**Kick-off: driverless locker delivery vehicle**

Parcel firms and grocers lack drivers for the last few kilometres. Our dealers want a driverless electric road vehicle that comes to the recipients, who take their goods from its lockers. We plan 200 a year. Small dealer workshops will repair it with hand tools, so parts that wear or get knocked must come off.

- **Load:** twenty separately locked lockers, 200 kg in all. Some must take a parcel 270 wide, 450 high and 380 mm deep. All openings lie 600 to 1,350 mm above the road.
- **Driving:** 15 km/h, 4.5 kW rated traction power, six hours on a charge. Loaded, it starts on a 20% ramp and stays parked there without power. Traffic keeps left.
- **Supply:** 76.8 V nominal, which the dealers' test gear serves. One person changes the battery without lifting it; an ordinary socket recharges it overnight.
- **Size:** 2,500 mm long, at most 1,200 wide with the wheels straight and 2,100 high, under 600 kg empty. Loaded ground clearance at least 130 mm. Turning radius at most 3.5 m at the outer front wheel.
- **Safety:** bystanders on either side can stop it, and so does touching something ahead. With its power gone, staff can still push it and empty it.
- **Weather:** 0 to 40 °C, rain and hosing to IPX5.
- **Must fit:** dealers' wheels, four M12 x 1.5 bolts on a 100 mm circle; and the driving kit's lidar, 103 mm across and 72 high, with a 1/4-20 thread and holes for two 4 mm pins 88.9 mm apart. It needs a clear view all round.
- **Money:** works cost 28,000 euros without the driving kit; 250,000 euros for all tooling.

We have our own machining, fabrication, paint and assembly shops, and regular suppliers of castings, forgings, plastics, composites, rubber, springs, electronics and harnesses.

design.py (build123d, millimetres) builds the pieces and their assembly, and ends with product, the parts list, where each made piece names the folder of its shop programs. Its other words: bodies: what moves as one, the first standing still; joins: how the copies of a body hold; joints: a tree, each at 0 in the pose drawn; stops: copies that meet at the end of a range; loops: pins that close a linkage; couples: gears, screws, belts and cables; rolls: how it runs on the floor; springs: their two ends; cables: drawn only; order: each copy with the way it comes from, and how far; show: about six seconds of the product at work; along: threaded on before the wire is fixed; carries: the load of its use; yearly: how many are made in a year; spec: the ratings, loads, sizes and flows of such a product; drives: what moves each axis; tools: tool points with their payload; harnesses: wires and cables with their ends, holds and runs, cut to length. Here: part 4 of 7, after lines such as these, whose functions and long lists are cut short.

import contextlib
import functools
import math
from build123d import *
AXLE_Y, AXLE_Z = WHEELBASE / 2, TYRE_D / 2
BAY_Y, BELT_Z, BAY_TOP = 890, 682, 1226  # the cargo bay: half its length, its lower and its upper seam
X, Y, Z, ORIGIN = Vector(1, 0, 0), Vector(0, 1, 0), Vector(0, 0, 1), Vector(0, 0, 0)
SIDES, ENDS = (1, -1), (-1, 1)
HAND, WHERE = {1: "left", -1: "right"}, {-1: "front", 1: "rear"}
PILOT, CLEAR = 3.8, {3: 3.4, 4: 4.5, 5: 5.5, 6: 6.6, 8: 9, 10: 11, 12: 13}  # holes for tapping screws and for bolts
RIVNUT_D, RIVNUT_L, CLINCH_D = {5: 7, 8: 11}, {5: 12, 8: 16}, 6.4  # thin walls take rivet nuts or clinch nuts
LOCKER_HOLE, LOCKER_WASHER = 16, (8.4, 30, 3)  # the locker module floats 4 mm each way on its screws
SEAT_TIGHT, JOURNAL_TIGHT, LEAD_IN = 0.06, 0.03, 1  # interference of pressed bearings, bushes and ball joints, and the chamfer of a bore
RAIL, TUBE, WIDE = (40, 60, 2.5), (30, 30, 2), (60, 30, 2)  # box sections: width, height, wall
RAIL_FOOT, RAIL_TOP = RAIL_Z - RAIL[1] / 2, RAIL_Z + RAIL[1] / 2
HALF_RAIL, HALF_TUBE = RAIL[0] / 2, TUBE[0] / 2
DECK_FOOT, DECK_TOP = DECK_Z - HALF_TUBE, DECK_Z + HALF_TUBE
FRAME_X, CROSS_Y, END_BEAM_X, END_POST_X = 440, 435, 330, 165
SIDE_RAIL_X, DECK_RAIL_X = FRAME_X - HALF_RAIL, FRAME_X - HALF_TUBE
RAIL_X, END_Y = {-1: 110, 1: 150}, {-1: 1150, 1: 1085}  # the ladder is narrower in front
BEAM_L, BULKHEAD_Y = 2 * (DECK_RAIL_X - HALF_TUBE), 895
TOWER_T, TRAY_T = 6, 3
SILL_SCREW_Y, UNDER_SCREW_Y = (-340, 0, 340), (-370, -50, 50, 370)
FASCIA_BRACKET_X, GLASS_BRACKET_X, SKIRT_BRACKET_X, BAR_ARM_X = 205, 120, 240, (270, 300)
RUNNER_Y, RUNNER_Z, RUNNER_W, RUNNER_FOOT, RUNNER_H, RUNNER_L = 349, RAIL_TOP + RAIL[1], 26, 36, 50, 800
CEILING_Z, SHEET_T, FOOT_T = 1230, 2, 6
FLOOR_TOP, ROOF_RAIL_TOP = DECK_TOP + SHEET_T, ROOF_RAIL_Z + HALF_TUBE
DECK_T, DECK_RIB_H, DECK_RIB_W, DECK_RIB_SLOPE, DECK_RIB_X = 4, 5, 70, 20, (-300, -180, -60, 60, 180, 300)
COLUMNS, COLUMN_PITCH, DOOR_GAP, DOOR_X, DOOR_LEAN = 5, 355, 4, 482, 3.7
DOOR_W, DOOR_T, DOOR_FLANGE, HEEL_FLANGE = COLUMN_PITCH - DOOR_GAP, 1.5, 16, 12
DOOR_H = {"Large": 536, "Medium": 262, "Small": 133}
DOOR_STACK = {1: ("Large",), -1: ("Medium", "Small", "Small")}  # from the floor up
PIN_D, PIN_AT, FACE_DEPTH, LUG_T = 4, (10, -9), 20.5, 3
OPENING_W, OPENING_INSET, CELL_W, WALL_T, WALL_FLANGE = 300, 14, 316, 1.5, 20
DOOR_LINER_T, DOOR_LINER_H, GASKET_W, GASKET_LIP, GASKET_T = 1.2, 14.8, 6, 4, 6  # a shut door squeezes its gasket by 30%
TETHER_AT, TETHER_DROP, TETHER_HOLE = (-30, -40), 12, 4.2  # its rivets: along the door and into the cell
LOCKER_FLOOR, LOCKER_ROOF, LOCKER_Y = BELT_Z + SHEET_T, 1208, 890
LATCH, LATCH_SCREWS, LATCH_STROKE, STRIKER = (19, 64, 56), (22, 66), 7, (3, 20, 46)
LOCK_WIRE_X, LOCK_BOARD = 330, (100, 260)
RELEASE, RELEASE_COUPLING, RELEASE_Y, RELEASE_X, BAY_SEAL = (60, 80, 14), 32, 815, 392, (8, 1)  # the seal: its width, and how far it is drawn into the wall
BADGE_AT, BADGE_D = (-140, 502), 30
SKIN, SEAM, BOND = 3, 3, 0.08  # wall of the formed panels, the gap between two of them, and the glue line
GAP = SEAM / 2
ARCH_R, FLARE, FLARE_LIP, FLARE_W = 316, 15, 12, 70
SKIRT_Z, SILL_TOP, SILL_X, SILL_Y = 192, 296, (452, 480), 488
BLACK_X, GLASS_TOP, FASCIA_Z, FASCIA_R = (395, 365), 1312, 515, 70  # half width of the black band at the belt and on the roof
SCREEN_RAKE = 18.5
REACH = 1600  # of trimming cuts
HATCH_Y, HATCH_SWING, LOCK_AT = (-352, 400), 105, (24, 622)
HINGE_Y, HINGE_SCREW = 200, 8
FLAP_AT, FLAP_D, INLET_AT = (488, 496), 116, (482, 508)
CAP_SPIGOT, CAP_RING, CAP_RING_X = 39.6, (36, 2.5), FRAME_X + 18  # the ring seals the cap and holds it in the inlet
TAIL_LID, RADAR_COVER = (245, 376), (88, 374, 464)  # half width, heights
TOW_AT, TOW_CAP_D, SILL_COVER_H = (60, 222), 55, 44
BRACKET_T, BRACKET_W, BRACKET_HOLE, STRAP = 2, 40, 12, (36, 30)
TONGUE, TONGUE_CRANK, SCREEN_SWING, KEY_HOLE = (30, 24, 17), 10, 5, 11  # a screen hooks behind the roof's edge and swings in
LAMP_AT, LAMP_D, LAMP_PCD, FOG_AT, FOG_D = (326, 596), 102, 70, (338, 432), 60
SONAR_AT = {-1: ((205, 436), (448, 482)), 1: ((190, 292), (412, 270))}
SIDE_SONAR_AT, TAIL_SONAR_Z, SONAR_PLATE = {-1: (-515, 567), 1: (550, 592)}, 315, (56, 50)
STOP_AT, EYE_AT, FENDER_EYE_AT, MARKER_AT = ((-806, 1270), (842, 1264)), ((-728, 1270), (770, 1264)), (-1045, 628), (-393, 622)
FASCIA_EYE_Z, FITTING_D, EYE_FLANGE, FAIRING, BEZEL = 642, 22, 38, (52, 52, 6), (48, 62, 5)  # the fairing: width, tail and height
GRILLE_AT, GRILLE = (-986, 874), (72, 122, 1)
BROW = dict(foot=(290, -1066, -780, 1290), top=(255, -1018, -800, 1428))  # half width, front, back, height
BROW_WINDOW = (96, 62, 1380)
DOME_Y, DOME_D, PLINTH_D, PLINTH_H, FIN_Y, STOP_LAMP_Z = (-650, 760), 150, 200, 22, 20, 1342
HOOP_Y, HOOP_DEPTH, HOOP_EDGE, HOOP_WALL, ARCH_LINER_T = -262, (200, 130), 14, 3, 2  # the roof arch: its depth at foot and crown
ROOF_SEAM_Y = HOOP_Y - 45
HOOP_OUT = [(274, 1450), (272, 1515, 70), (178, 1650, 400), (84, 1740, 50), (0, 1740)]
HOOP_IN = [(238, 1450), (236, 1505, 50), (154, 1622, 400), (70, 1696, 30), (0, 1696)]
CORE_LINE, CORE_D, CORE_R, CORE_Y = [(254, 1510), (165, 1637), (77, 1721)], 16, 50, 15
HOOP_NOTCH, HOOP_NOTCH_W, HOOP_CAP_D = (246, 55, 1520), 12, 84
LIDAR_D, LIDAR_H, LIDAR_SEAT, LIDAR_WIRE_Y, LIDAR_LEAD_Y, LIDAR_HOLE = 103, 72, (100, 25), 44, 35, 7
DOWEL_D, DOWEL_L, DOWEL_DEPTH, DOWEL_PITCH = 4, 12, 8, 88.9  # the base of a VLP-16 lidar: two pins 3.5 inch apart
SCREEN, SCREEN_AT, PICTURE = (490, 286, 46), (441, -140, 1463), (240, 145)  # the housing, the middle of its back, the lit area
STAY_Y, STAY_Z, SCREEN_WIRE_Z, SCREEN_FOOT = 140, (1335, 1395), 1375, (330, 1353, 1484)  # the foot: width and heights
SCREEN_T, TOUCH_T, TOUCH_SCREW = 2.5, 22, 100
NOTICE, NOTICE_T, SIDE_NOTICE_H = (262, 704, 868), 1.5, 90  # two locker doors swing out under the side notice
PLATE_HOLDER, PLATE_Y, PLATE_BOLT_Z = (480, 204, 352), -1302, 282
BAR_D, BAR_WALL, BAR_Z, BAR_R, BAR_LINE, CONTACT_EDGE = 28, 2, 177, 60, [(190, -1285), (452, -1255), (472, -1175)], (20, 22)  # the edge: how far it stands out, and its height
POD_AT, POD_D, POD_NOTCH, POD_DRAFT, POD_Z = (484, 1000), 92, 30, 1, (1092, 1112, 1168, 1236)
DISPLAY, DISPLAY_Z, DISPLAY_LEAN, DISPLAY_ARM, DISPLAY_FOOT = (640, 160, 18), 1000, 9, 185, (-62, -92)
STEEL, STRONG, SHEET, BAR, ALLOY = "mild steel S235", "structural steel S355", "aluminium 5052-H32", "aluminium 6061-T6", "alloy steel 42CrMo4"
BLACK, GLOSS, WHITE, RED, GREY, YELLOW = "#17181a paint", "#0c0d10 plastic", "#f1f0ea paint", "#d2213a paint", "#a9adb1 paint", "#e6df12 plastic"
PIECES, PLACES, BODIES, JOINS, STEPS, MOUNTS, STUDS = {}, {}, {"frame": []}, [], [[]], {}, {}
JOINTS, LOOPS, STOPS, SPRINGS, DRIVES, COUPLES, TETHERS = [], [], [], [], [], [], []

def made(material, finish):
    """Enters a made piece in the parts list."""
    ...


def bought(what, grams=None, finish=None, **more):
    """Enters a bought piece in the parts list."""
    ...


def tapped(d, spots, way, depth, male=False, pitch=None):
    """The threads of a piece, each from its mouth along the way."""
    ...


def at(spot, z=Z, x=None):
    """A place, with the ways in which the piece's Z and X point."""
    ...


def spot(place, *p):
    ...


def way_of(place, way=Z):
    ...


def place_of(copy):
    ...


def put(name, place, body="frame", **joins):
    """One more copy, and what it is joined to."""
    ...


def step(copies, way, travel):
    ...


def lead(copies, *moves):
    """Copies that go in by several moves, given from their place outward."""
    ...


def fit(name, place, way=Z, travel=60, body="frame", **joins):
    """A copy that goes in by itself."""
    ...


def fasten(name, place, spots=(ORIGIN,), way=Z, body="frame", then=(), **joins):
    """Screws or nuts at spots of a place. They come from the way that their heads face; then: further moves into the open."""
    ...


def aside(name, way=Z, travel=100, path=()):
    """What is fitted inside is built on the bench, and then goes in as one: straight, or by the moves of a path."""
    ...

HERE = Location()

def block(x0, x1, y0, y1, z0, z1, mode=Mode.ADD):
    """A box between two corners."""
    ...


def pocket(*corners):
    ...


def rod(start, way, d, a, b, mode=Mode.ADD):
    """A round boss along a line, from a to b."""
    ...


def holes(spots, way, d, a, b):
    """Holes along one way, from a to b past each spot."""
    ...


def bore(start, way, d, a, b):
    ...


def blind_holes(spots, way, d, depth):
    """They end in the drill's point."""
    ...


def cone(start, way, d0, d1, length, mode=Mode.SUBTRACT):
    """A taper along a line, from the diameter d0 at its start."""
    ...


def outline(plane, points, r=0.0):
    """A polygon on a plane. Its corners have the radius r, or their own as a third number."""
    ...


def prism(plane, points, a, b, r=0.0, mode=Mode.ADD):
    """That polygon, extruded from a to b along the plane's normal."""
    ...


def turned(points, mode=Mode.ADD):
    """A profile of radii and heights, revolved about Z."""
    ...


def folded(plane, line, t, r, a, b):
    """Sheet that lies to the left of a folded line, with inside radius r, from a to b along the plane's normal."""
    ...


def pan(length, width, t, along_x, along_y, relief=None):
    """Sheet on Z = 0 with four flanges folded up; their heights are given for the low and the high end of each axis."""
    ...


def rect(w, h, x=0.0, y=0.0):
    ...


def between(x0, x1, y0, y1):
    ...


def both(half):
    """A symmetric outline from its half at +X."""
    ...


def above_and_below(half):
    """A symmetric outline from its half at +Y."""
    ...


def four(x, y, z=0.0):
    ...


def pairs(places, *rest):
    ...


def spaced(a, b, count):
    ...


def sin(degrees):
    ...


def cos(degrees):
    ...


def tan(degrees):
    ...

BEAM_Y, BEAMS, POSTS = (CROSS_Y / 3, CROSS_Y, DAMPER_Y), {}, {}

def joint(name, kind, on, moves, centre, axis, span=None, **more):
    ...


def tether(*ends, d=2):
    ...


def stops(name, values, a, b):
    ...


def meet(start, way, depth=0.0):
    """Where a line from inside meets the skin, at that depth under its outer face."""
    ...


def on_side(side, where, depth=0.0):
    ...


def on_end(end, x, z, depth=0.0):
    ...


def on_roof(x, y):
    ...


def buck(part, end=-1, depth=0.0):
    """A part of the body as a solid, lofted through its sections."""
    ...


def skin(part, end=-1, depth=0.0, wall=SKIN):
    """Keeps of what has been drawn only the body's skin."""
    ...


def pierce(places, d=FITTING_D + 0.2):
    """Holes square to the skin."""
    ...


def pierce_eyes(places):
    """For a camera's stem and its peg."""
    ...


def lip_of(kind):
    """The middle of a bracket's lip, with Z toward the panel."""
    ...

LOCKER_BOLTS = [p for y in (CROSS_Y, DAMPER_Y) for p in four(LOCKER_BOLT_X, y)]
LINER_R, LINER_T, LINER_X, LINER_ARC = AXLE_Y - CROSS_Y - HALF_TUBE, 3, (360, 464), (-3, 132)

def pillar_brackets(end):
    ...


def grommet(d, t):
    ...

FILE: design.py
def fit_liners():
    for end in ENDS:
        for side in SIDES:
            centre = Vector(side * sum(LINER_X) / 2, end * AXLE_Y, DECK_FOOT - BRACKET_T - LINER_R)
            lead([put("Wheel liner", at(centre, X * -end, Y * -end))], (0, end * 30, -40), (side * 10, 0, 0), (0, end * 20, -140), X * (side * 200))
            for way in (Y * -end, Z):
                fasten("Panel screw", HERE, [Vector(side * DECK_RAIL_X, centre.Y, centre.Z) + way * (LINER_R - LINER_T - 0.03)], -way, then=[way * -90, X * (side * 200)] if way == Z else ())
        tray = at((0, 0, RAIL_FOOT - LINER_T), Z, X * end)
        fit("Undertray", tray, -Z)
        fasten("Button screw M5x12", tray, [(side * RAIL_X[1], y, 0) for side in SIDES for y in UNDER_SCREW_Y[2:]], -Z)


# ================================================================ locker module: five columns, each with one large, one medium and two small cells
# For service its plug, its release cable and eight screws inside the lockers come off, and the module slides out to the right.
LATCH_UNIT = "solenoid cabinet latch 12 V 1 A pulsed, sprung bolt, locked without power, with ejector, door switch and release lever"
COLUMN_Y = [(k - COLUMNS // 2) * COLUMN_PITCH for k in range(COLUMNS)]
FACE_H, WALL_Y = DOOR_H["Large"] + 2 * DOOR_GAP, CELL_W / 2 + WALL_T
LATCH_FACE, STRIKER_U = -FACE_DEPTH - SHEET_T - 1, DOOR_W / 2 - DOOR_T
PIN_L, PIN_HEAD = FACE_H + 0.5, (7, 1.5)
CATCH = (-39, -32)  # the striker's notch, from the door's face
LOCK_BOARD_HOLES = [(side * (LOCK_BOARD[0] / 2 - 5), y, 0) for side in SIDES for y in spaced(5 - LOCK_BOARD[1] / 2, LOCK_BOARD[1] / 2 - 5, COLUMNS + 1)]
LOCKER_ROOF_SCREWS = [(x, y + v, 0) for y in COLUMN_Y for x, v, _ in four(380, WALL_Y - 12)]
LOCK_WAYS = {(side, y): Vector(side * LOCK_WIRE_X, y + side * (WALL_Y + 9.5), LOCKER_ROOF) for side in SIDES for y in COLUMN_Y}


def door_plane(side, y=0):
    """The doors' outer face at a column's middle and the belt: X runs from hinge to latch, Y up, Z outward."""
    return at((side * DOOR_X, y, BELT_Z), (side * cos(DOOR_LEAN), 0, sin(DOOR_LEAN)), Y * side)


def cells(side):
    """Each door of a column, with the height of its middle."""
    heights = [DOOR_H[size] + DOOR_GAP for size in DOOR_STACK[side]]
    return [(size, sum(heights[:k]) + DOOR_GAP + DOOR_H[size] / 2) for k, size in enumerate(DOOR_STACK[side])]


def carcass_x(z):
    """The back of a face frame."""
    return DOOR_X - (z - BELT_Z) * tan(DOOR_LEAN) - (FACE_DEPTH + SHEET_T) / cos(DOOR_LEAN)


def tether_height(size):
    """Above the door's middle."""
    return DOOR_H[size] / 2 - OPENING_INSET - TETHER_DROP


def latch_screws(v, u=WALL_Y):
    return [(u, v + s * LATCH_SCREWS[0], -LATCH_SCREWS[1]) for s in ENDS]


@made(SHEET, GREY)
def make_locker_floor():
    with BuildPart() as part:
        prism(Plane.XY, rect(2 * carcass_x(LOCKER_FLOOR), 2 * LOCKER_Y), 0, SHEET_T, 2)
        holes(LOCKER_BOLTS, Z, LOCKER_HOLE + 2, 0, SHEET_T)
    return part.part


@made(SHEET, GREY)
def make_locker_roof():
    with BuildPart() as part:
        prism(Plane.XY, rect(2 * carcass_x(BAY_TOP), 2 * LOCKER_Y), 0, SHEET_T, 2)
        holes(LOCKER_ROOF_SCREWS, Z, 5.5, 0, SHEET_T)
        holes([(p.X, p.Y, 0) for p in LOCK_WAYS.values()], Z, 14, 0, SHEET_T)
        holes([(side * RELEASE_X, p.Y, 0) for (side, _), p in LOCK_WAYS.items()], Z, 5, 0, SHEET_T)
        holes(LOCK_BOARD_HOLES, Z, STANDOFF_D, 0, SHEET_T)
    return part.part


@bought("open rubber grommet for a 14 mm hole", 1, "black rubber", material="rubber EPDM")
def make_small_grommet():
    return grommet(14, SHEET_T)


def locker_wall(side):
    """The wall that carries that side's latches, drawn as for the left."""
    low, high = LOCKER_FLOOR, LOCKER_ROOF
    with BuildPart() as part:
        folded(Plane.YZ, [(WALL_Y - WALL_FLANGE, low), (WALL_Y, low), (WALL_Y, high), (WALL_Y - WALL_FLANGE, high)], WALL_T, WALL_T, -DOOR_X, DOOR_X)
        prism(Plane.XZ, both([(carcass_x(low + 4), low), (carcass_x(low + 4), low + 4), (carcass_x(high), high - 4), (carcass_x(high), high)]), -WALL_Y, 0, mode=Mode.INTERSECT)
        holes([spot(door_plane(1), p) for _, v in cells(side) for p in latch_screws(v)], -Y, CLEAR[4], 0, WALL_T)
        holes([spot(door_plane(1), WALL_Y, v + tether_height(size), TETHER_AT[1]) for size, v in cells(side)], -Y, TETHER_HOLE, 0, WALL_T)
        holes(pairs([LOCKER_ROOF_SCREWS[0][0]], WALL_Y - 12, high), -Z, RIVNUT_D[5], 0, WALL_T)
    return part.part


@made(SHEET, GREY)
def make_left_latch_wall():
    return locker_wall(1)


@made(SHEET, GREY)
def make_right_latch_wall():
    return locker_wall(-1)


def locker_panel(length):
    half = CELL_W / 2
    with BuildPart() as part:
        folded(Plane.YZ, [(-half, WALL_FLANGE), (-half, 0), (half, 0), (half, WALL_FLANGE)], WALL_T, WALL_T, 0, length)
    return part.part


SHELF_LEVELS = [spot(door_plane(1), 0, v - DOOR_H[size] / 2 + OPENING_INSET, -FACE_DEPTH).Z for size, v in cells(-1)[1:]]


@made(SHEET, GREY)
def make_locker_back():
    return locker_panel(LOCKER_ROOF - LOCKER_FLOOR - 4 * WALL_T)


@made(SHEET, GREY)
def make_lower_shelf():
    return locker_panel(math.floor(carcass_x(SHELF_LEVELS[0])))


@made(SHEET, GREY)
def make_upper_shelf():
    return locker_panel(math.floor(carcass_x(SHELF_LEVELS[1])))


def face_frame(side):
    with BuildPart() as part:
        with BuildSketch():
            add(outline(Plane.XY, between(-LOCKER_Y, LOCKER_Y, 1.6, FACE_H), 2))
            for u in COLUMN_Y:
                for size, v in cells(side):
                    with Locations((u, v)):
                        RectangleRounded(OPENING_W, DOOR_H[size] - 2 * OPENING_INSET, 6, mode=Mode.SUBTRACT)
                    with Locations((u + STRIKER_U - STRIKER[0] / 2, v)):
                        RectangleRounded(STRIKER[0] + 5, STRIKER[1] + 4, 2, mode=Mode.SUBTRACT)
        extrude(amount=SHEET_T, dir=-Z)
    return part.part


@made(SHEET, RED)
def make_left_face_frame():
    return face_frame(1)


@made(SHEET, RED)
def make_right_face_frame():
    return face_frame(-1)


@bought("self-adhesive hollow D seal, EPDM sponge, 8 wide and 10 high, 2.9 m", 70, "black foam", material="foam")
def make_bay_seal():
    """Shuts the rain out between a face frame's edge and the ceiling and bulkheads. Drawn flattened to their 5 and 6.5; it closes gaps of 3 to 8.5."""
    (wide, squeeze), middle = BAY_SEAL, -FACE_DEPTH - SHEET_T / 2
    top = (CEILING_Z - BELT_Z - middle * sin(DOOR_LEAN)) / cos(DOOR_LEAN)
    with BuildPart() as part:
        prism(Plane.XY, both([(BULKHEAD_Y + squeeze, 2), (BULKHEAD_Y + squeeze, top + squeeze)]), middle - wide / 2, middle + wide / 2)
        pocket(-LOCKER_Y, LOCKER_Y, 0, FACE_H, -2 * FACE_DEPTH, 0)
    return part.part


@bought("self-adhesive Bowden splitter, one to ten, with its cables and a quick coupling for the master cable", 420, "red plastic")
def make_manual_release():
    width, length, high = RELEASE
    with BuildPart() as part:
        prism(Plane.XY, rect(width, length), 0, high, 3)
        rod((0, length / 2, high / 2), Y, 10, 0, RELEASE_COUPLING)
    return part.part


@bought("self-adhesive domed number button 30 mm", 2, "#efc9c9 plastic")
def make_door_button():
    with BuildPart() as part:
        turned([(0, 0), (BADGE_D / 2, 0), (BADGE_D / 2, 2, 1.8), (0, 2)])
    return part.part


@made(SHEET, RED)
def make_hinge_lug():
    with BuildPart() as part:
        prism(Plane.XY, [(-6, -FACE_DEPTH - PIN_AT[1]), (44, -FACE_DEPTH - PIN_AT[1]), (44, -6, 2), (4, 6, 6), (-6, 6, 6)], -LUG_T / 2, LUG_T / 2)
        bore(ORIGIN, Z, PIN_D + 0.2, -LUG_T, LUG_T)
    return part.part


@made("stainless steel 304", "stainless steel")
def make_hinge_pin():
    with BuildPart() as part:
        rod(ORIGIN, Z, PIN_D, -PIN_L, 0)
        rod(ORIGIN, Z, PIN_HEAD[0], 0, PIN_HEAD[1])
    return part.part


@bought("push-on retaining clip for a 4 mm shaft", 0.2, "stainless steel")
def make_pin_clip():
    with BuildPart() as part:
        turned(between(PIN_D / 2, 4.5, -0.4, 0))
    return part.part


def door(size):
    """A folded pan, face down, with the hinge at -X."""
    half = DOOR_W / 2
    with BuildPart() as part:
        pan(DOOR_W, DOOR_H[size], DOOR_T, (HEEL_FLANGE, DOOR_FLANGE), (DOOR_FLANGE, DOOR_FLANGE))
        bore((PIN_AT[0] - half, 0, -PIN_AT[1]), Y, PIN_D + 0.2, -DOOR_H[size], DOOR_H[size])
    return part.part


def door_liner(size):
    """Closes the door to a box, and carries the gasket and the tether."""
    rim, flanges = 2 * (GASKET_W + 3), (DOOR_LINER_H, DOOR_LINER_H)
    with BuildPart() as part:
        pan(OPENING_W + rim, DOOR_H[size] - 2 * OPENING_INSET + rim, DOOR_LINER_T, flanges, flanges)
        bore((TETHER_AT[0], tether_height(size), 0), Z, TETHER_HOLE, 0, DOOR_LINER_T)
    return part.part


def gasket(size):
    w, h = OPENING_W, DOOR_H[size] - 2 * OPENING_INSET
    with BuildPart() as part:
        with BuildSketch():
            RectangleRounded(w + 2 * GASKET_W, h + 2 * GASKET_W, 6 + GASKET_W)
            RectangleRounded(w - 2 * GASKET_LIP, h - 2 * GASKET_LIP, 6 - GASKET_LIP, mode=Mode.SUBTRACT)
        extrude(amount=GASKET_T)
    return part.part


@made(SHEET, RED)
def make_large_door():
    return door("Large")


@made(SHEET, RED)
def make_large_door_liner():
    return door_liner("Large")


@made("foam", "black foam")
def make_large_gasket():
    return gasket("Large")


@made(SHEET, RED)
def make_medium_door():
    return door("Medium")


@made(SHEET, RED)
def make_medium_door_liner():
    return door_liner("Medium")


@made("foam", "black foam")
def make_medium_gasket():
    return gasket("Medium")


@made(SHEET, RED)
def make_small_door():
    return door("Small")


@made(SHEET, RED)
def make_small_door_liner():
    return door_liner("Small")


@made("foam", "black foam")
def make_small_gasket():
    return gasket("Small")


@made(SHEET, RED)
def make_striker():
    t, h, reach = STRIKER
    with BuildPart() as part:
        prism(Plane.XY, [(-4, -h / 2), (-4, h / 2), (CATCH[1] + 0.3, h / 2), (CATCH[1] + 0.3, h / 2 - 6, 1), (CATCH[0] - 0.1, h / 2 - 6, 1), (CATCH[0] - 0.1, h / 2), (CATCH[0] - 2, h / 2), (-reach, h / 2 - 7), (-reach, -h / 2, 2)], 0, t)
    return part.part


@bought(LATCH_UNIT, 130, "zinc steel", threads=tapped(4, latch_screws(0, 0), X, 10))
def make_latch():
    t, h, deep = LATCH
    mouth, tip = STRIKER_U - WALL_Y, STRIKER[1] / 2 - 5
    with BuildPart() as part:
        prism(Plane.YZ, between(-h / 2, h / 2, LATCH_FACE - deep, LATCH_FACE), 0, t, 3)
        pocket(mouth - STRIKER[0] - 1.5, mouth + 3, -STRIKER[1] / 2 - 1, STRIKER[1] / 2 + 1, -STRIKER[2] - 2, 0)
        pocket(3.9, t - 0.9, tip, tip + 14 + LATCH_STROKE, CATCH[0] - 0.1, CATCH[1] + 0.1)
        holes(latch_screws(0, 0), X, 4, 0, 10)
    return part.part


@bought(LATCH_UNIT, 12, "stainless steel")
def make_latch_bolt():
    tip = STRIKER[1] / 2 - 5
    with BuildPart() as part:
        prism(Plane.YZ, [(tip, CATCH[0]), (tip + 14, CATCH[0]), (tip + 14, CATCH[1]), (tip + 4, CATCH[1]), (tip, CATCH[0] + 2)], 4, LATCH[0] - 1)
    return part.part


def door_swing():
    """The angle at which a door's rounded heel meets the face frame."""
    r = 2 * DOOR_T
    u, w = PIN_AT[0] - r, -PIN_AT[1] - r
    return round(math.degrees(math.atan2(w, u) + math.asin((FACE_DEPTH + PIN_AT[1] - r) / math.hypot(u, w))), 1)


def hang_doors(side, column, lugs, latches, frame):
    plane = door_plane(side, COLUMN_Y[column])
    out, up, pin_u = way_of(plane), way_of(plane, Y), PIN_AT[0] - DOOR_W / 2
    for level, (size, v) in enumerate(cells(side)):
        name, place = f"{HAND[side]} {column + 1}{'abc'[level] * (side < 0)}", plane * at((0, v, 0), -Z)
        body = f"door {name}"
        with aside(body, out, 70):
            leaf = fit(f"{size} door", place, body=body)
            striker = fit("Striker", plane * at((STRIKER_U, v, 0), -X, Z), -out, body=body, weld=leaf)
            liner = fit(f"{size} door liner", plane * Pos(0, v, -DOOR_T - DOOR_LINER_H), -out, body=body, weld=leaf)
            fit(f"{size} gasket", place * Pos(0, 0, DOOR_T + DOOR_LINER_H), -out, body=body, glue=liner)
            if side > 0:
                fit("Door button", plane * Pos(*BADGE_AT), out, body=body, glue=leaf)
        # A coiled steel tether is taut just before the heel meets the frame, and takes the hand's force; the stop is named at the heel
        high = v + tether_height(size)
        tether(("frame", spot(plane, CELL_W / 2, high, TETHER_AT[1]), -way_of(plane, X)), (body, spot(plane, TETHER_AT[0], high, -DOOR_T - DOOR_LINER_H), out))
        unit = latches[side, column, level]
        STEPS[-1][-1]["aside"] = {unit[1]: list(up * LATCH_STROKE)}
        joint(f"latch {name}", "slide", "frame", f"latch {name}", spot(plane, STRIKER_U, v + STRIKER[1] / 2, sum(CATCH) / 2), up, [0, LATCH_STROKE])
        joint(body, "hinge", "frame", body, spot(plane, pin_u, v, PIN_AT[1]), -up, [0, door_swing()], after={f"latch {name}": LATCH_STROKE}, holds_by=[unit[1], striker])
        stops(body, [door_swing()], leaf, frame)
        DRIVES.append({"joint": f"latch {name}", "by": unit, "rated": 10, "peak": 15, "speed": 100})
    pin = fit("Hinge pin", place_of(lugs[-1]) * at(Z * (-LUG_T / 2), -Z), up, FACE_H + 10)
    fit("Pin clip", place_of(lugs[0]) * at(Z * (LUG_T / 2), -Z), -up, 10, clamp=pin)


def fit_release(roof):
    """Without power the service panel's upper lever opens all latches. Its cable is coupled at the rear bulkhead's notch."""
    top = LOCKER_ROOF + SHEET_T
    fit("Manual release", Pos(0, RELEASE_Y, top), glue=roof)
    for (side, y), way in LOCK_WAYS.items():
        k, out, plane, z = COLUMN_Y.index(y), X * side, door_plane(side, y), top + 9
        start, lane, down = RELEASE_Y + 14 * (k - COLUMNS // 2), side * (LOCK_WIRE_X + 18 + 4 * k), -way_of(plane, Y)
        along = [((lane, start - 30, z), -Y), ((lane, way.Y + 20, z), -Y)] * (way.Y < start)
        latch = [(spot(plane, WALL_Y + LATCH[0] / 2, v + s * LATCH[1] / 2, -58), down) for _, v in cells(side)[::-1] for s in (1, -1)]
        line = [((side * RELEASE[0] / 2, start, z), out), ((lane - side * 30, start, z), out), *along, ((side * (RELEASE_X - 10), way.Y, z), out), ((side * RELEASE_X, way.Y, LOCKER_ROOF), -Z), latch[0]]
        for points in (line, *zip(latch[1::2], latch[2::2])):  # stacked latches are linked
            tether(*[("frame", point, heading) for point, heading in points])


def build_lockers():
    with aside("locker module", -X, 1100):
        base, walls = fit("Locker floor", Pos(0, 0, BELT_Z)), []
        step([put("Locker skid", Pos(0, end * y, DECK_TOP + DECK_T), weld=base) for end in ENDS for y in BEAM_Y], -Z, 30)
        for y in COLUMN_Y:  # the carcass is tack welded, then coated
            pair = [fit(f"{HAND[side].title()} latch wall", at((0, y, 0), Z, X * side), weld=base) for side in SIDES]
            fit("Locker back", at((0, y, LOCKER_FLOOR + 2 * WALL_T), X, Z), X, 500, weld=pair)
            for name, z in zip(("Lower shelf", "Upper shelf"), SHELF_LEVELS):
                fit(name, at((0, y, z), -Z, -X), -X, 500, weld=pair)
            walls += pair
        frames = {side: fit(f"{HAND[side].title()} face frame", door_plane(side) * Pos(0, 0, -FACE_DEPTH), X * side, weld=[base, *walls]) for side in SIDES}
        lugs, latches = {}, {}
        for side in SIDES:
            heights = [DOOR_GAP / 2] + [v + (DOOR_H[size] + DOOR_GAP) / 2 for size, v in cells(side)]
            for k, y in enumerate(COLUMN_Y):
                lugs[side, k] = step([put("Hinge lug", door_plane(side, y) * at((PIN_AT[0] - DOOR_W / 2, v, PIN_AT[1]), -Y), weld=frames[side]) for v in heights], X * side, 30)
        for side in SIDES:
            for k, y in enumerate(COLUMN_Y):
                for level, (_, v) in enumerate(cells(side)):
                    place = door_plane(side, y) * Pos(WALL_Y, v, 0)
                    latches[side, k, level] = step([put("Latch", place), put("Latch bolt", place, f"latch {HAND[side]} {k + 1}{'abc'[level] * (side < 0)}")], way_of(place, Y), 600)
                    FITTED["latch", side, k, level] = latches[side, k, level][0]
                    fasten("Button screw M4x10", place * Pos(-WALL_T, 0, 0), latch_screws(0, 0), -X, then=[Y * (-20 * side), X * (150 * side)])
        for wall in walls:
            fasten("Rivet nut M5", place_of(wall), pairs([LOCKER_ROOF_SCREWS[0][0]], WALL_Y - 12, LOCKER_ROOF), crimp=wall)
        roof = fit("Locker roof", Pos(0, 0, LOCKER_ROOF))
        fasten("Button screw M5x12", Pos(0, 0, LOCKER_ROOF + SHEET_T), LOCKER_ROOF_SCREWS)
        for side in SIDES:
            for k in range(COLUMNS):
                hang_doors(side, k, lugs[side, k], latches, frames[side])
        fasten("Small grommet", HERE, LOCK_WAYS.values(), snap=roof)
        fit_release(roof)
        fit_board("Lock board", Pos(0, 0, LOCKER_ROOF + STANDOFF_H), LOCK_BOARD_HOLES, roof)
    for side in SIDES:
        doors = [copy for k in range(COLUMNS) if k != COLUMNS // 2 for copy in BODIES[f"door {HAND[side]} {k + 1}{'a' * (side < 0)}"]]
        for name, z in (("Locker washer", LOCKER_FLOOR), ("Button screw M8x25", LOCKER_FLOOR + LOCKER_WASHER[2])):
            fasten(name, Pos(0, 0, z), [p for p in LOCKER_BOLTS if side * p[0] > 0], then=[Z * 30, X * (side * 200)])
            STEPS[-1][-1]["aside"] = dict.fromkeys(doors, list(X * (side * DOOR_W)))  # these doors stand open
        fit("Bay seal", door_plane(side), X * side, 120, glue=frames[side])


# ================================================================ outer panels: vacuum formed and trimmed
def black_x(z):
    return BLACK_X[0] + (BLACK_X[1] - BLACK_X[0]) * (z - BELT_Z) / (GLASS_TOP - BELT_Z)


def fascia_line(grow, top):
    return both([(BLACK_X[0] - 3 + grow, FASCIA_Z - grow, FASCIA_R + grow), (BLACK_X[0] + grow, top)])


def lid_line(end, grow):
    """The cover in the middle of a bumper."""
    if end < 0:
        half, low, high = RADAR_COVER
        return both([(half + grow, low - grow, 16 + grow), (half + grow, high + grow, 16 + grow)])
    return both([(TAIL_LID[0] + grow, TAIL_LID[1] - grow, 28 + grow), (TAIL_LID[0] + grow, FASCIA_Z + grow)])


def sonar_places(end):
    return [on_end(end, side * x, z) for x, z in SONAR_AT[end] for side in SIDES]


def band_places(side, spots):
    return [on_side(side, where) for where in spots]


def end_panel(part, end, line, **layer):
    prism(Plane.XZ, line, -end * BAY_Y, -end * REACH)
    skin(part, end, **layer)


def bumper(end):
    with BuildPart() as part:
        block(-REACH, REACH, end * (BAY_Y + GAP), end * REACH, SKIRT_Z, BELT_Z - GAP)
        bore((0, end * AXLE_Y, AXLE_Z), X, 2 * ARCH_R, -REACH, REACH)
        for line in (fascia_line(GAP, BELT_Z), lid_line(end, 1)):
            prism(Plane.XZ, line, -end * BAY_Y, -end * REACH, mode=Mode.SUBTRACT)
        if end < 0:
            holes(pairs([FOG_AT[0]], 0, FOG_AT[1]), -Y, FOG_D + 0.2, BAY_Y, REACH)
            holes(pairs([END_POST_X], 0, PLATE_BOLT_Z), -Y, 18, BAY_Y, REACH)
        skin("bumper", end)
        pierce(sonar_places(end) + [on_end(1, 0, TAIL_SONAR_Z), on_end(1, *TOW_AT)] * (end > 0))
        if end < 0:
            pierce_eyes([on_side(side, FENDER_EYE_AT) for side in SIDES])
    return part.part


@made("ABS", WHITE)
def make_front_bumper():
    return bumper(-1)


@made("ABS", WHITE)
def make_rear_bumper():
    return bumper(1)


@made("ABS", WHITE)
def make_nose_cover():
    with BuildPart() as part:
        end_panel("screen", -1, lid_line(-1, -1))
    return part.part


@made("ABS", WHITE)
def make_tail_cover():
    with BuildPart() as part:
        end_panel("screen", 1, lid_line(1, -1))
    return part.part


@made("ABS", "black plastic")
def make_cover_strap():
    with BuildPart() as part:
        prism(Plane.XY, rect(*STRAP), -SKIN, 0, 3)
    return part.part


@made("ABS", WHITE)
def make_sonar_plate():
    with BuildPart() as part:
        prism(Plane.XY, rect(*SONAR_PLATE), 0, SKIN, 4)
        bore(ORIGIN, Z, FITTING_D + 0.2, 0, SKIN)
    return part.part


def push_cap(d, hole, t, high):
    """A flat cap whose barb snaps behind a wall."""
    r = hole / 2 - 0.05
    with BuildPart() as part:
        turned([(0, 0), (r - 1.5, 0), (r - 1.5, -t - 4), (r - 0.5, -t - 4), (r + 0.5, -t - 0.2), (r, -t - 0.2), (r, 0), (d / 2, 0), (d / 2, high, 0.6 * high), (0, high)])
    return part.part


@bought("snap-in blanking cap 55 mm, for a 22 mm hole", 5, "#f1f0ea plastic", material="LDPE")
def make_tow_cap():
    return push_cap(TOW_CAP_D, FITTING_D + 0.2, SKIN, 1.5)


@made("PA12", WHITE)
def make_camera_fairing():
    width, tail, high = FAIRING
    with BuildPart() as part:
        for z, inset in ((0, 0), (high, 4)):
            r = width / 2 - inset
            with BuildSketch(Plane.XY.offset(z)):
                add(outline(Plane.XY, above_and_below([(-r - 4, 1.5 * r, r), (tail - 3 * inset, 0.3 * r, 0.3 * r)])))
        loft()
        bore(ORIGIN, Z, EYE_FLANGE + 1, 0, high)
    return part.part


@made("PA12", "black plastic")
def make_camera_bezel():
    with BuildPart() as part:
        with BuildSketch():
            SlotOverall(BEZEL[1], BEZEL[0], rotation=90)
        extrude(amount=BEZEL[2], taper=25)
        bore(ORIGIN, Z, EYE_FLANGE + 1, 0, BEZEL[2])
    return part.part


@made("galvanised steel DX51D", "zinc steel")
def make_screen_tongue():
    width, bonded, free = TONGUE
    with BuildPart() as part:
        folded(Plane.YZ, [(bonded / 2 + free, -free * tan(TONGUE_CRANK)), (bonded / 2, 0), (-bonded / 2, 0)], BRACKET_T, BRACKET_T, -width / 2, width / 2)
    return part.part


def fascia(end, x0=-REACH, x1=REACH):
    """The black panel of the lamps, or its part between two seams."""
    with BuildPart() as part:
        prism(Plane.XZ, fascia_line(-GAP, BELT_Z - 0.5), -end * BAY_Y, -end * REACH)
        block(x0, x1, -REACH, REACH, 0, REACH, Mode.INTERSECT)
        skin("screen", end)
        holes([p for p in pairs([LAMP_AT[0]], 0, LAMP_AT[1]) if x0 < p[0] < x1], Y * end, LAMP_D + 2, BAY_Y, REACH)
        if x0 < 0 < x1:
            pierce_eyes([on_end(end, 0, FASCIA_EYE_Z)])
    return part.part


@made("PC", GLOSS)
def make_front_fascia():
    return fascia(-1)


@made("PC", GLOSS)
def make_rear_fascia():
    return fascia(1, 1 - TAIL_LID[0], TAIL_LID[0] - 1)


@made("PC", GLOSS)
def make_left_lamp_corner():
    return fascia(1, x0=TAIL_LID[0] + 1)


@made("PC", GLOSS)
def make_right_lamp_corner():
    return fascia(1, x1=-TAIL_LID[0] - 1)


RAKED = Pos(0, -END_Y[-1], DISPLAY_Z) * Rot(-SCREEN_RAKE, 0, 0)

@made("PC", GLOSS)
def make_front_screen():
    """Drawn upright, as it is formed and trimmed."""
    corners = [Vector(*p) for p in both([(black_x(z) - GAP, z) for z in (BELT_Z + GAP, GLASS_TOP - GAP)])]
    upright, outer, inner = RAKED.inverse(), buck("screen", -1), buck("screen", -1, SKIN)
    with BuildPart() as part:
        with BuildSketch(Plane.XZ):
            with BuildLine():
                for a, b in zip(corners, corners[1:] + corners):
                    edge = [spot(upright, on_end(-1, p.X, p.Y).position) for p in spaced(a, b, 3)]
                    ThreePointArc(*[(p.X, p.Z) for p in edge])
            make_face()
        extrude(amount=200, both=True)
        add(upright * outer, mode=Mode.INTERSECT)
        add(upright * inner, mode=Mode.SUBTRACT)
    return part.part


@made("PC", GLOSS)
def make_rear_screen():
    with BuildPart() as part:
        end_panel("screen", 1, both([(black_x(z) - GAP, z) for z in (BELT_Z + 0.5, GLASS_TOP - GAP)]))
    return part.part


def screen_seal(end):
    """Fills the seam at a screen's top and sides, and presses on roof and pillars."""
    edge = lambda grow: [(black_x(z) + grow, z) for z in (BELT_Z + GAP, GLASS_TOP + grow)]
    with BuildPart() as part:
        end_panel("screen", end, both(edge(-GAP - 0.2)[::-1] + edge(GAP + 0.5)), depth=0.2, wall=SKIN - 0.4)
        if end < 0:
            add(RAKED * make_front_screen(), mode=Mode.SUBTRACT)
    return part.part


@bought("self-adhesive EPDM sponge seal 4 x 3, 2.1 m", 15, "black foam", material="foam")
def make_front_screen_seal():
    return screen_seal(-1)


@bought("self-adhesive EPDM sponge seal 4 x 3, 2 m", 15, "black foam", material="foam")
def make_rear_screen_seal():
    return screen_seal(1)


@made("PVC", YELLOW)
def make_front_notice():
    with BuildPart() as part:
        end_panel("screen", -1, between(-NOTICE[0], *NOTICE), depth=-NOTICE_T - BOND, wall=NOTICE_T)
    return part.part


def pillar_screws(side):
    """Where the screws of a rear pillar go into its brackets."""
    lips = [place * lip_of("Pillar") for place in pillar_brackets(1) if place.position.X * side > 0]
    return [at(meet(lip.position, way_of(lip)), way_of(lip)) for lip in lips]


@functools.cache
def left_pillar(end):
    with BuildPart() as part:
        prism(Plane.XZ, [(BLACK_X[0] + GAP, BELT_Z + GAP), (REACH, BELT_Z + GAP), (REACH, REACH), (BLACK_X[1] + GAP, REACH), (BLACK_X[1] + GAP, GLASS_TOP)], -end * (BAY_Y + GAP), -end * REACH)
        skin("pillar", end)
        if end < 0:
            pierce([on_side(1, (GRILLE_AT[0], GRILLE_AT[1] + z)) for z in (-14, 14)])  # the speaker's mouth
        else:
            pierce(pillar_screws(1), 5.5)
    return part.part


def other_hand(piece):
    with BuildPart() as part:
        mirror(piece, about=Plane.YZ)
    return part.part


@made("ABS", RED)
def make_front_left_pillar():
    return left_pillar(-1)


@made("ABS", RED)
def make_front_right_pillar():
    return other_hand(left_pillar(-1))


@made("ABS", RED)
def make_rear_left_pillar():
    plain = left_pillar(1)
    with BuildPart() as part:
        add(plain)
        pierce([on_side(1, (POD_AT[1], sum(POD_Z[1:3]) / 2))])
    return part.part


@made("ABS", RED)
def make_rear_right_pillar():
    return other_hand(left_pillar(1))


@functools.cache
def left_band():
    with BuildPart() as part:
        block(BLACK_X[1] + GAP, REACH, GAP - BAY_Y, BAY_Y - GAP, BAY_TOP + GAP, REACH)
        skin("band")
        pierce(band_places(1, STOP_AT))
        pierce_eyes(band_places(1, EYE_AT))
    return part.part


@made("ABS", RED)
def make_left_band():
    plain = left_band()
    with BuildPart() as part:
        add(plain)
        pierce([on_side(1, (SCREEN_AT[1] + end * STAY_Y, z), SKIN / 2) for end in ENDS for z in STAY_Z] + [on_side(1, (SCREEN_AT[1], SCREEN_WIRE_Z))])
    return part.part


@made("ABS", RED)
def make_right_band():
    return other_hand(left_band())


def roof_bumps(depth):
    """The camera brow and the plinths of the two aerials."""
    inset = depth * tan(37)
    rims = [outline(Plane.XY.offset(z - depth), between(inset - half, half - inset, front + inset, back), 44 - inset).outer_wire() for half, front, back, z in BROW.values()]
    brow = Solid.make_loft(rims, True)
    bumps = [brow.fillet(14 - depth, brow.edges().group_by(Axis.Z)[-1])]
    for y in DOME_Y:
        top, r = plinth_top(y).Z - depth, PLINTH_D / 2 - depth * tan(25)
        bumps.append(Pos(0, y, 0) * Solid.revolve(outline(Plane.XZ, [(0, top), (r, top, 14 - depth), (r + 50, top - 60), (0, top - 60)]), 360, Axis.Z))
    return bumps


def plinth_top(y):
    return Vector(0, y, round(on_roof(0, y).Z) + PLINTH_H)


def brow_place():
    (_, low_y, _, low), (_, high_y, _, high) = BROW.values()
    z = BROW_WINDOW[2]
    return at((0, low_y + (high_y - low_y) * (z - low) / (high - low), z), (0, low - high, high_y - low_y))


def roof_ways():
    """Where the arch's core, the lidar's cable and the fin pass through the roof."""
    return [on_roof(x, HOOP_Y + y) for x, y, _ in four(CORE_LINE[0][0], CORE_Y)] + [on_roof(CORE_LINE[0][0], HOOP_Y + LIDAR_WIRE_Y), on_roof(0, FIN_Y)]


@functools.cache
def whole_roof():
    with BuildPart() as part:
        block(GAP - BLACK_X[1], BLACK_X[1] - GAP, -REACH, REACH, GLASS_TOP + GAP, REACH)
        add(buck("roof"), mode=Mode.INTERSECT)
        add(roof_bumps(0))
        pocket(-REACH, REACH, -REACH, REACH, 0, GLASS_TOP + GAP)
        add([buck("roof", -1, SKIN), *roof_bumps(SKIN)], mode=Mode.SUBTRACT)
        pierce_eyes([brow_place()])
        pierce([on_end(1, 0, STOP_LAMP_Z), *[Pos(plinth_top(y)) for y in DOME_Y], *map(Pos, roof_ways())])
    return part.part


def roof_half(end):
    whole = whole_roof()
    with BuildPart() as part:
        add(whole)
        block(-REACH, REACH, ROOF_SEAM_Y + end * 0.5, end * REACH, 0, REACH, Mode.INTERSECT)
    return part.part


@made("ASA", GLOSS)
def make_front_roof():
    return roof_half(-1)


@made("ASA", GLOSS)
def make_rear_roof():
    return roof_half(1)


def lower_side(y0, y1, part="side"):
    block(FRAME_X, REACH, y0 + GAP, y1 - GAP, SILL_TOP, BELT_Z - GAP)
    holes([(0, end * AXLE_Y, AXLE_Z) for end in ENDS], X, 2 * ARCH_R, 0, REACH)
    skin(part)


@made("ABS", WHITE)
def make_front_left_wing():
    with BuildPart() as part:
        lower_side(-BAY_Y, HATCH_Y[0], "wing")
        pierce(band_places(1, (MARKER_AT, SIDE_SONAR_AT[-1])))
    return part.part


@made("ABS", WHITE)
def make_battery_hatch():
    with BuildPart() as part:
        lower_side(*HATCH_Y)
        bore((0, *LOCK_AT), X, FITTING_D + 0.2, 0, REACH)
    return part.part


@made("ABS", WHITE)
def make_rear_left_wing():
    with BuildPart() as part:
        lower_side(HATCH_Y[1], BAY_Y)
        bore((0, *FLAP_AT), X, FLAP_D + SEAM, 0, REACH)
        pierce([on_side(1, SIDE_SONAR_AT[1])])
    return part.part


@made("ABS", WHITE)
def make_right_side():
    with BuildPart() as part:
        lower_side(-BAY_Y, BAY_Y)
        pierce(band_places(1, (MARKER_AT, *SIDE_SONAR_AT.values())))
    return other_hand(part.part)


@made("PA12", WHITE)
def make_charge_cap():
    with BuildPart() as part:
        rod((0, *FLAP_AT), X, FLAP_D, FRAME_X, REACH)
        bore((0, FLAP_AT[0], FLAP_AT[1] - FLAP_D / 2 - 6), X, 26, FRAME_X, REACH)  # for a fingertip
        skin("side")
        rod((0, *INLET_AT), X, CAP_SPIGOT, FRAME_X + 12, on_side(1, INLET_AT).position.X - 6)
        rod((0, *INLET_AT), X, 14, FRAME_X + 20, on_side(1, INLET_AT).position.X - SKIN + 0.6)
        bore((CAP_RING_X, *INLET_AT), X, CAP_SPIGOT + 1, -1.7, 1.7)  # the O-ring's groove
        rod((CAP_RING_X, *INLET_AT), X, CAP_RING[0], -1.7, 1.7)
        bore((0, *INLET_AT), X, 31, FRAME_X, FRAME_X + 34)
    return part.part


@bought("ORING 36x2.5", finish="black rubber", material="rubber EPDM")
def make_cap_ring():
    with BuildPart() as part:
        Torus(sum(CAP_RING) / 2, CAP_RING[1] / 2)
    return part.part


SILL_FACE = (SILL_X[1] - 6, RAIL_TOP), (SILL_X[1], SILL_TOP - 8)


@made(SHEET, BLACK)
def make_sill():
    with BuildPart() as part:
        folded(Plane.XZ, [(SIDE_RAIL_X - 16, RAIL_FOOT - SHEET_T), (SILL_X[0], RAIL_FOOT - SHEET_T), *SILL_FACE], SHEET_T, SHEET_T, -SILL_Y, SILL_Y)
        holes([(SIDE_RAIL_X, y, RAIL_FOOT) for y in SILL_SCREW_Y], -Z, 5.5, 0, SHEET_T)
    return part.part


@made(SHEET, BLACK)
def make_sill_cover():
    """Guards the sill against the battery trolley."""
    with BuildPart() as part:
        prism(Plane.XY, rect(HATCH_Y[1] - HATCH_Y[0], SILL_COVER_H), 0, DOOR_T, 3)
    return part.part


# ================================================================ roof arch, touch screen and sensor pod
def hoop_outline(line, inset=0.0):
    """A line of the arch over its whole width, moved inward by inset."""
    points = [Vector(*p[:2]) for p in line]
    ways = [(q - p).normalized() for p, q in zip(points, points[1:])]
    moved = [p + Z.cross(a + b) * (inset / (1 + a.dot(b))) for p, a, b in zip(points, [ways[0], *ways], [*ways, ways[-1]])]
    return both([(p.X, p.Y, q[2] - inset) if len(q) > 2 else (p.X, q[1]) for p, q in zip(moved[:-1], line)])


def hoop_body(line, inset=0.0, narrower=0.0, edge=0.0):
    """The arch filled solid: it tapers from foot to crown, and its edges are rounded."""
    (foot, crown), low, high = (d / 2 - narrower for d in HOOP_DEPTH), line[0][1], HOOP_OUT[-1][1] + 10
    taper = Solid.extrude(outline(Plane.YZ.offset(-REACH), both([(foot, low - 10), (crown, high)])), X * (2 * REACH))
    body = (Solid.extrude(outline(Plane.XZ.offset(-foot - 1), hoop_outline(line, inset)), Y * (-2 * foot - 2)) & taper).solid()
    return body.fillet(edge, [e for e in body.edges() if abs(e.center().Y) > 1 and e.center().Z > low + 1]) if edge else body


def arch_outside(depth=0.0):
    """The arch with the notches at its feet, filled solid, down to that depth under its face."""
    x, y, z = HOOP_NOTCH
    rim = lambda sx, sy, high, grow: outline(Plane.XY.offset(z + high), rect(60 + 2 * grow, HOOP_NOTCH_W + 2 * grow, sx * (x + 30), sy * y), 4 + grow).outer_wire()
    with BuildPart() as part:
        add(hoop_body(HOOP_OUT, depth, depth, HOOP_EDGE - depth))
        add([Solid.make_loft([rim(sx, sy, -depth, depth), rim(sx, sy, 50, depth + 1.5)], True) for sx, sy, _ in four(1, 1)], mode=Mode.SUBTRACT)
    return part.part


@made("ASA", "#f1f0ea plastic")
def make_arch_shell():
    top, outside, inside = HOOP_OUT[-1][1], arch_outside(), arch_outside(HOOP_WALL)
    crown = [(x, on_roof(x, HOOP_Y + HOOP_DEPTH[0] / 2 - 4).Z + BOND) for x in spaced(HOOP_OUT[0][0] + 12, HOOP_IN[0][0] - 12, 9)]
    with BuildPart() as part:
        add(outside)
        add([inside, hoop_body(HOOP_IN, narrower=-5)], mode=Mode.SUBTRACT)
        cone(Z * (top - 2 * HOOP_WALL), Z, LIDAR_SEAT[0] + 2, LIDAR_SEAT[0] + 1, 2 * HOOP_WALL)  # clears the lidar's seat
        prism(Plane.XZ, both([(crown[0][0], BAY_TOP), *crown]), -HOOP_DEPTH[0], HOOP_DEPTH[0], mode=Mode.SUBTRACT)  # the feet follow the roof
    return part.part


@made("ABS", "black plastic")
def make_arch_liner():
    with BuildPart() as part:
        add(hoop_body(HOOP_IN, BOND))
        add(hoop_body(HOOP_IN, BOND + ARCH_LINER_T, -5), mode=Mode.SUBTRACT)
        pocket(-REACH, REACH, -REACH, REACH, 0, round(on_roof(HOOP_IN[0][0], HOOP_Y).Z) + 3)
        bore(Z * HOOP_IN[-1][1], -Z, HOOP_CAP_D, 0, 5)  # reaches the lidar's screw and plug
    return part.part


@bought("snap-in domed cover cap, for an 84 mm hole", 25, "black plastic", material="LDPE")
def make_arch_cap():
    return push_cap(HOOP_CAP_D + 6, HOOP_CAP_D, ARCH_LINER_T, 18)


CORE_PATH, CORE_TAP = both([(CORE_LINE[0][0], ROOF_RAIL_TOP), *CORE_LINE]), 24
DOWELS = pairs([DOWEL_PITCH / 2], 0, 0)


@made("aluminium 6061-T4", "aluminium")
def make_arch_core():
    with BuildPart() as part:
        with BuildLine(Plane.XZ) as path:
            FilletPolyline(*CORE_PATH, radius=CORE_R)
        with BuildSketch(Plane.XY.offset(ROOF_RAIL_TOP)), Locations((CORE_PATH[0][0], 0)):
            Circle(CORE_D / 2)
        sweep(path=path.line)
        holes(pairs([CORE_PATH[0][0]], 0, ROOF_RAIL_TOP), Z, 8, 0, CORE_TAP)
    return part.part


@made(BAR, WHITE)
def make_lidar_seat():
    """Stands through the arch's shell, so that the lidar is clamped metal on metal."""
    d, high = LIDAR_SEAT
    with BuildPart() as part:
        rod(ORIGIN, Z, d, 0, high)
        bore(ORIGIN, Z, LIDAR_HOLE, 0, high)
        bore(Y * LIDAR_LEAD_Y, Z, FITTING_D, 0, high)
        blind_holes([Vector(p) + Z * high for p in DOWELS], -Z, DOWEL_D - JOURNAL_TIGHT, DOWEL_DEPTH + 1)
    return part.part


@bought("ISO2338 4x12", finish="stainless steel")
def make_dowel():
    with BuildPart() as part:
        rod(ORIGIN, Z, DOWEL_D, 0, DOWEL_L)
        chamfer(part.edges().filter_by(GeomType.CIRCLE), 0.4)
    return part.part


SCREEN_PLACE = at(SCREEN_AT, X, Y)
SCREEN_SCREWS = [p for z in STAY_Z for p in pairs([STAY_Y], z - SCREEN_AT[2], SCREEN_T)]
TOUCH = [size - 2 * SCREEN_T - 1 for size in SCREEN[:2]]


def touch_screws(x):
    return [(x, s * TOUCH_SCREW, SCREEN[2] - TOUCH_T / 2) for s in ENDS]


@made(SHEET, WHITE)
def make_screen_housing():
    with BuildPart() as part:
        pan(*SCREEN[:2], SCREEN_T, (SCREEN[2], SCREEN[2]), (SCREEN[2], SCREEN[2]))
        holes(SCREEN_SCREWS, -Z, 7, 0, SCREEN_T)
        holes(touch_screws(0), X, 5, -SCREEN[0], SCREEN[0])
        bore(Y * (SCREEN_WIRE_Z - SCREEN_AT[2]), Z, FITTING_D, 0, SCREEN_T)
    return part.part


@bought("open rubber grommet for a 22 mm hole", 2, "black rubber", material="rubber EPDM")
def make_screen_grommet():
    return grommet(FITTING_D, SCREEN_T)


@made(SHEET, WHITE)
def make_screen_foot():
    width, low, top = SCREEN_FOOT
    edge = [(x, max(on_roof(x, SCREEN_AT[1] + end * width / 2).Z for end in ENDS) + 1.5) for x in spaced(BLACK_X[1] + 4, BLACK_X[1] + 34, 4)]
    edge += [(on_side(1, (SCREEN_AT[1] + width / 2, z)).position.X + 1.5, z) for z in spaced(low + 60, low, 5)]
    with BuildPart() as part:
        folded(Plane.YZ, both([(width / 2, low - 8), (width / 2, top)]), DOOR_T, DOOR_T, BLACK_X[1], SCREEN_AT[0])
        prism(Plane.XZ, [*edge, (SCREEN_AT[0], edge[-1][1]), (SCREEN_AT[0], top), (edge[0][0], top)], -width, width, mode=Mode.INTERSECT)
    return part.part


@made(SHEET, "#e6df12 paint")
def make_side_notice():
    low, face = -SCREEN[1] / 2 - 0.1, SCREEN[2]
    with BuildPart() as part:
        folded(Plane.YZ, [(low, face - 26), (low, face), (low - SIDE_NOTICE_H, face)], DOOR_T, DOOR_T, -SCREEN[0] / 2, SCREEN[0] / 2)
        fillet(part.edges().filter_by(Axis.Z).group_by(Axis.Y)[0], 8)
    return part.part


def pod_body(depth):
    """The pod filled solid, down to that depth under its face; the lidar stands in its notch."""
    (low, floor, ceiling, high), r, back = POD_Z, POD_D / 2 - depth, -80
    notch, draft = -POD_NOTCH - depth, tan(POD_DRAFT)
    with BuildPart() as part:
        prism(Plane.XY, above_and_below([(back, r + 8), (r, r, r - 3)]), low - 20, high + 20)
        prism(Plane.XZ, [(back, low - 10 + depth), (r + 1, low + 4 + depth, 12 - depth), (r + 1, high - 26 - depth, 26 - depth), (back, high + 10 - depth)], -POD_D, POD_D, mode=Mode.INTERSECT)
        prism(Plane.XZ, [(notch, floor - depth - notch * draft), (POD_D, floor - depth - POD_D * draft), (POD_D, ceiling + depth + POD_D * draft), (notch, ceiling + depth + notch * draft)], -POD_D, POD_D, 1 + depth, Mode.SUBTRACT)
    return part.part


@made("ABS", RED)
def make_sensor_pod():
    outside, inside = pod_body(0), pod_body(HOOP_WALL)
    with BuildPart() as part:
        add(outside)
        add(inside, mode=Mode.SUBTRACT)
        bore(Z * (sum(POD_Z[1:3]) / 2), -X, FITTING_D, 0, POD_D)
        add(Pos(BOND - POD_AT[0], -POD_AT[1], 0) * buck("pillar", 1), mode=Mode.SUBTRACT)
    return part.part


@made("stainless steel 304", "#c9c7c2 paint")
def make_speaker_grille():
    with BuildPart() as part:
        with BuildSketch():
            SlotOverall(GRILLE[1], GRILLE[0], rotation=90)
            for k in range(-6, 7):
                with Locations((0, 8 * k)):
                    SlotOverall(min(56, 104 - 13 * abs(k)), 3.5, mode=Mode.SUBTRACT)
        extrude(amount=GRILLE[2])
    return part.part


# ================================================================ plate holder and contact bar
@made(SHEET, BLACK)
def make_plate_holder():
    width, low, high = PLATE_HOLDER
    deep = lambda x, z: math.floor(on_end(-1, x, z).position.Y - PLATE_Y) - 1
    with BuildPart() as part:
        pan(width, high - low, SHEET_T, [deep(width / 2, high)] * 2, (deep(0, high), deep(0, low)))
        holes(pairs([END_POST_X], (low + high) / 2 - PLATE_BOLT_Z, 0), Z, CLEAR[6], 0, SHEET_T)
        holes(four(210, 48) + pairs([70], -40, 0), Z, 7, 0, SHEET_T)  # for number plates
        bore(Y * -18, Z, 16, 0, SHEET_T)
    return part.part


BAR_PATH = both(BAR_LINE[::-1])


@made(STEEL, BLACK)
def make_contact_bar():
    with BuildPart() as part:
        with BuildLine() as path:
            FilletPolyline(*BAR_PATH, radius=BAR_R)
        with BuildSketch(Plane(Vector(*BAR_PATH[0]), z_dir=Vector(*BAR_PATH[1]) - Vector(*BAR_PATH[0]))):
            Circle(BAR_D / 2)
            Circle(BAR_D / 2 - BAR_WALL, mode=Mode.SUBTRACT)
        sweep(path=path.line)
    return part.part


def bar_back(x):
    (x0, y0), (x1, y1) = BAR_LINE[:2]
    rise = (y1 - y0) / (x1 - x0)
    return y0 + rise * (x - x0) + BAR_D / 2 * math.hypot(1, rise)


@made(STEEL, BLACK)
def make_bar_arm():
    inner, outer = BAR_ARM_X[0] - 14, BAR_ARM_X[1] + 14
    with BuildPart() as part:
        prism(Plane.XY, [(inner, bar_back(inner)), (outer, bar_back(outer)), (outer, HALF_RAIL - END_Y[-1], 6), (inner, HALF_RAIL - END_Y[-1], 6)], BAR_Z - RAIL_FOOT, RAIL_FOOT - BAR_Z)
        holes([(x, -END_Y[-1], 0) for x in BAR_ARM_X], Z, CLEAR[8], -10, 10)
    return part.part


@bought("ribbed tube plug for 28 x 2 tube", 4, "black plastic", material="LDPE")
def make_bar_plug():
    with BuildPart() as part:
        turned([(0, -12), (BAR_D / 2 - BAR_WALL, -12), (BAR_D / 2 - BAR_WALL, 0), (BAR_D / 2, 0), (BAR_D / 2, 5, 4), (0, 5)])
    return part.part


@bought("self-adhesive safety contact edge 20 x 22, 1.1 m, 8.2 kohm end resistor, with lead", 380, "black plastic")
def make_contact_edge():
    """Runs the whole bar, round both corners."""
    (proud, high), start = CONTACT_EDGE, Vector(*BAR_PATH[0])
    heading = (Vector(*BAR_PATH[1]) - start).normalized()
    with BuildPart() as part:
        with BuildLine() as path:
            FilletPolyline(*BAR_PATH, radius=BAR_R)
        with BuildSketch(Plane(start, x_dir=Z.cross(heading), z_dir=heading)):
            add(outline(Plane.XY, above_and_below([(0, high / 2), (BAR_D / 2 + proud, high / 2, 9)])))
            Circle(BAR_D / 2 + 0.1, mode=Mode.SUBTRACT)
        sweep(path=path.line)
    return part.part


# ================================================================ hatch hinges and lock
HINGE_UNIT = "concealed torque hinge with 105 degree stop, bonding leaf"
LOCK_UNIT = "keyed quarter-turn cam lock M22, long shaft"
HATCH_PIVOT = Vector(round(on_side(1, (HINGE_Y, RUNNER_Z + 8), SKIN + BOND).position.X, 1) - 7.5, 0, RUNNER_Z + 4)
LOCK_X = round(on_side(1, LOCK_AT).position.X + 1, 1)
CAM_Z = FRAME_X - TUBE[0] - 0.1 - LOCK_X  # the cam turns behind the deck rail


@bought(HINGE_UNIT, 50, "stainless steel")
def make_hinge_base():
    x = SIDE_RAIL_X - HATCH_PIVOT.X
    with BuildPart() as part:
        block(x - 16, 0, -16, 16, -4, -1)
        rod(ORIGIN, Y, 8, -16, 16)
        pocket(-5, 5, -8.1, 8.1, -5, 5)
        rod(ORIGIN, Y, 4, -9, 9)
        holes([X * (x + s * HINGE_SCREW) for s in ENDS], Z, 5.2, -4, 0)
    return part.part


@bought(HINGE_UNIT, 35, "stainless steel")
def make_hinge_leaf():
    with BuildPart() as part:
        rod(ORIGIN, Y, 8, -8, 8)
        block(0, 7, -8, 8, -1, 2)
        prism(Plane.XZ, [(4.5, -3), (7.1, -3), (8.3, 22), (5.7, 22)], -30, 30)
        bore(ORIGIN, Y, 4.04, -9, 9)
    return part.part


@bought(LOCK_UNIT, 60, "chrome", threads=tapped(FITTING_D, [Z * -4], -Z, 20, True, 1.5))
def make_lock_barrel():
    with BuildPart() as part:
        turned([(6.05, -24), (FITTING_D / 2, -24), (FITTING_D / 2, 0), (19, 0), (17, 3), (6.05, 3)])
    return part.part


@bought(LOCK_UNIT, 60, "zinc steel", threads=tapped(4, [Z * (CAM_Z - 2.8)], Z, 14))
def make_lock_core():
    with BuildPart() as part:
        turned([(0, 3), (6, 3), (6, -24.1), (8, -24.1), (8, -26), (6, -26), (6, CAM_Z), (0, CAM_Z)])
        prism(Plane.XY, rect(7.8, 7.8), CAM_Z - 2.8, CAM_Z, 1)
        bore(Z * (CAM_Z - 2.8), Z, 4, 0, 14)
        pocket(-1, 1, -4, 4, -6, 3)
    return part.part


@made("stainless steel 304", "stainless steel")
def make_lock_cam():
    with BuildPart() as part:
        prism(Plane.XY, between(-9, 9, -9, 36), CAM_Z - TRAY_T, CAM_Z, 6)
        prism(Plane.XY, rect(8, 8), CAM_Z - TRAY_T, CAM_Z, 0.5, Mode.SUBTRACT)
    return part.part


# ================================================================ putting the body on
# The seams between roof halves, bands and pillars, and the gaps round all that passes the roof, are filled with sealant
def fit_flush(name, place, panel, nut=False, bead=BOND):
    """A fitting goes into its hole from outside, on a bead of sealant."""
    copy = fit(name, place * Pos(0, 0, bead), way_of(place), 50, glue=panel)
    if nut:
        fasten("Panel nut", place, [Z * (-SKIN - BOND)], -Z)
    return copy
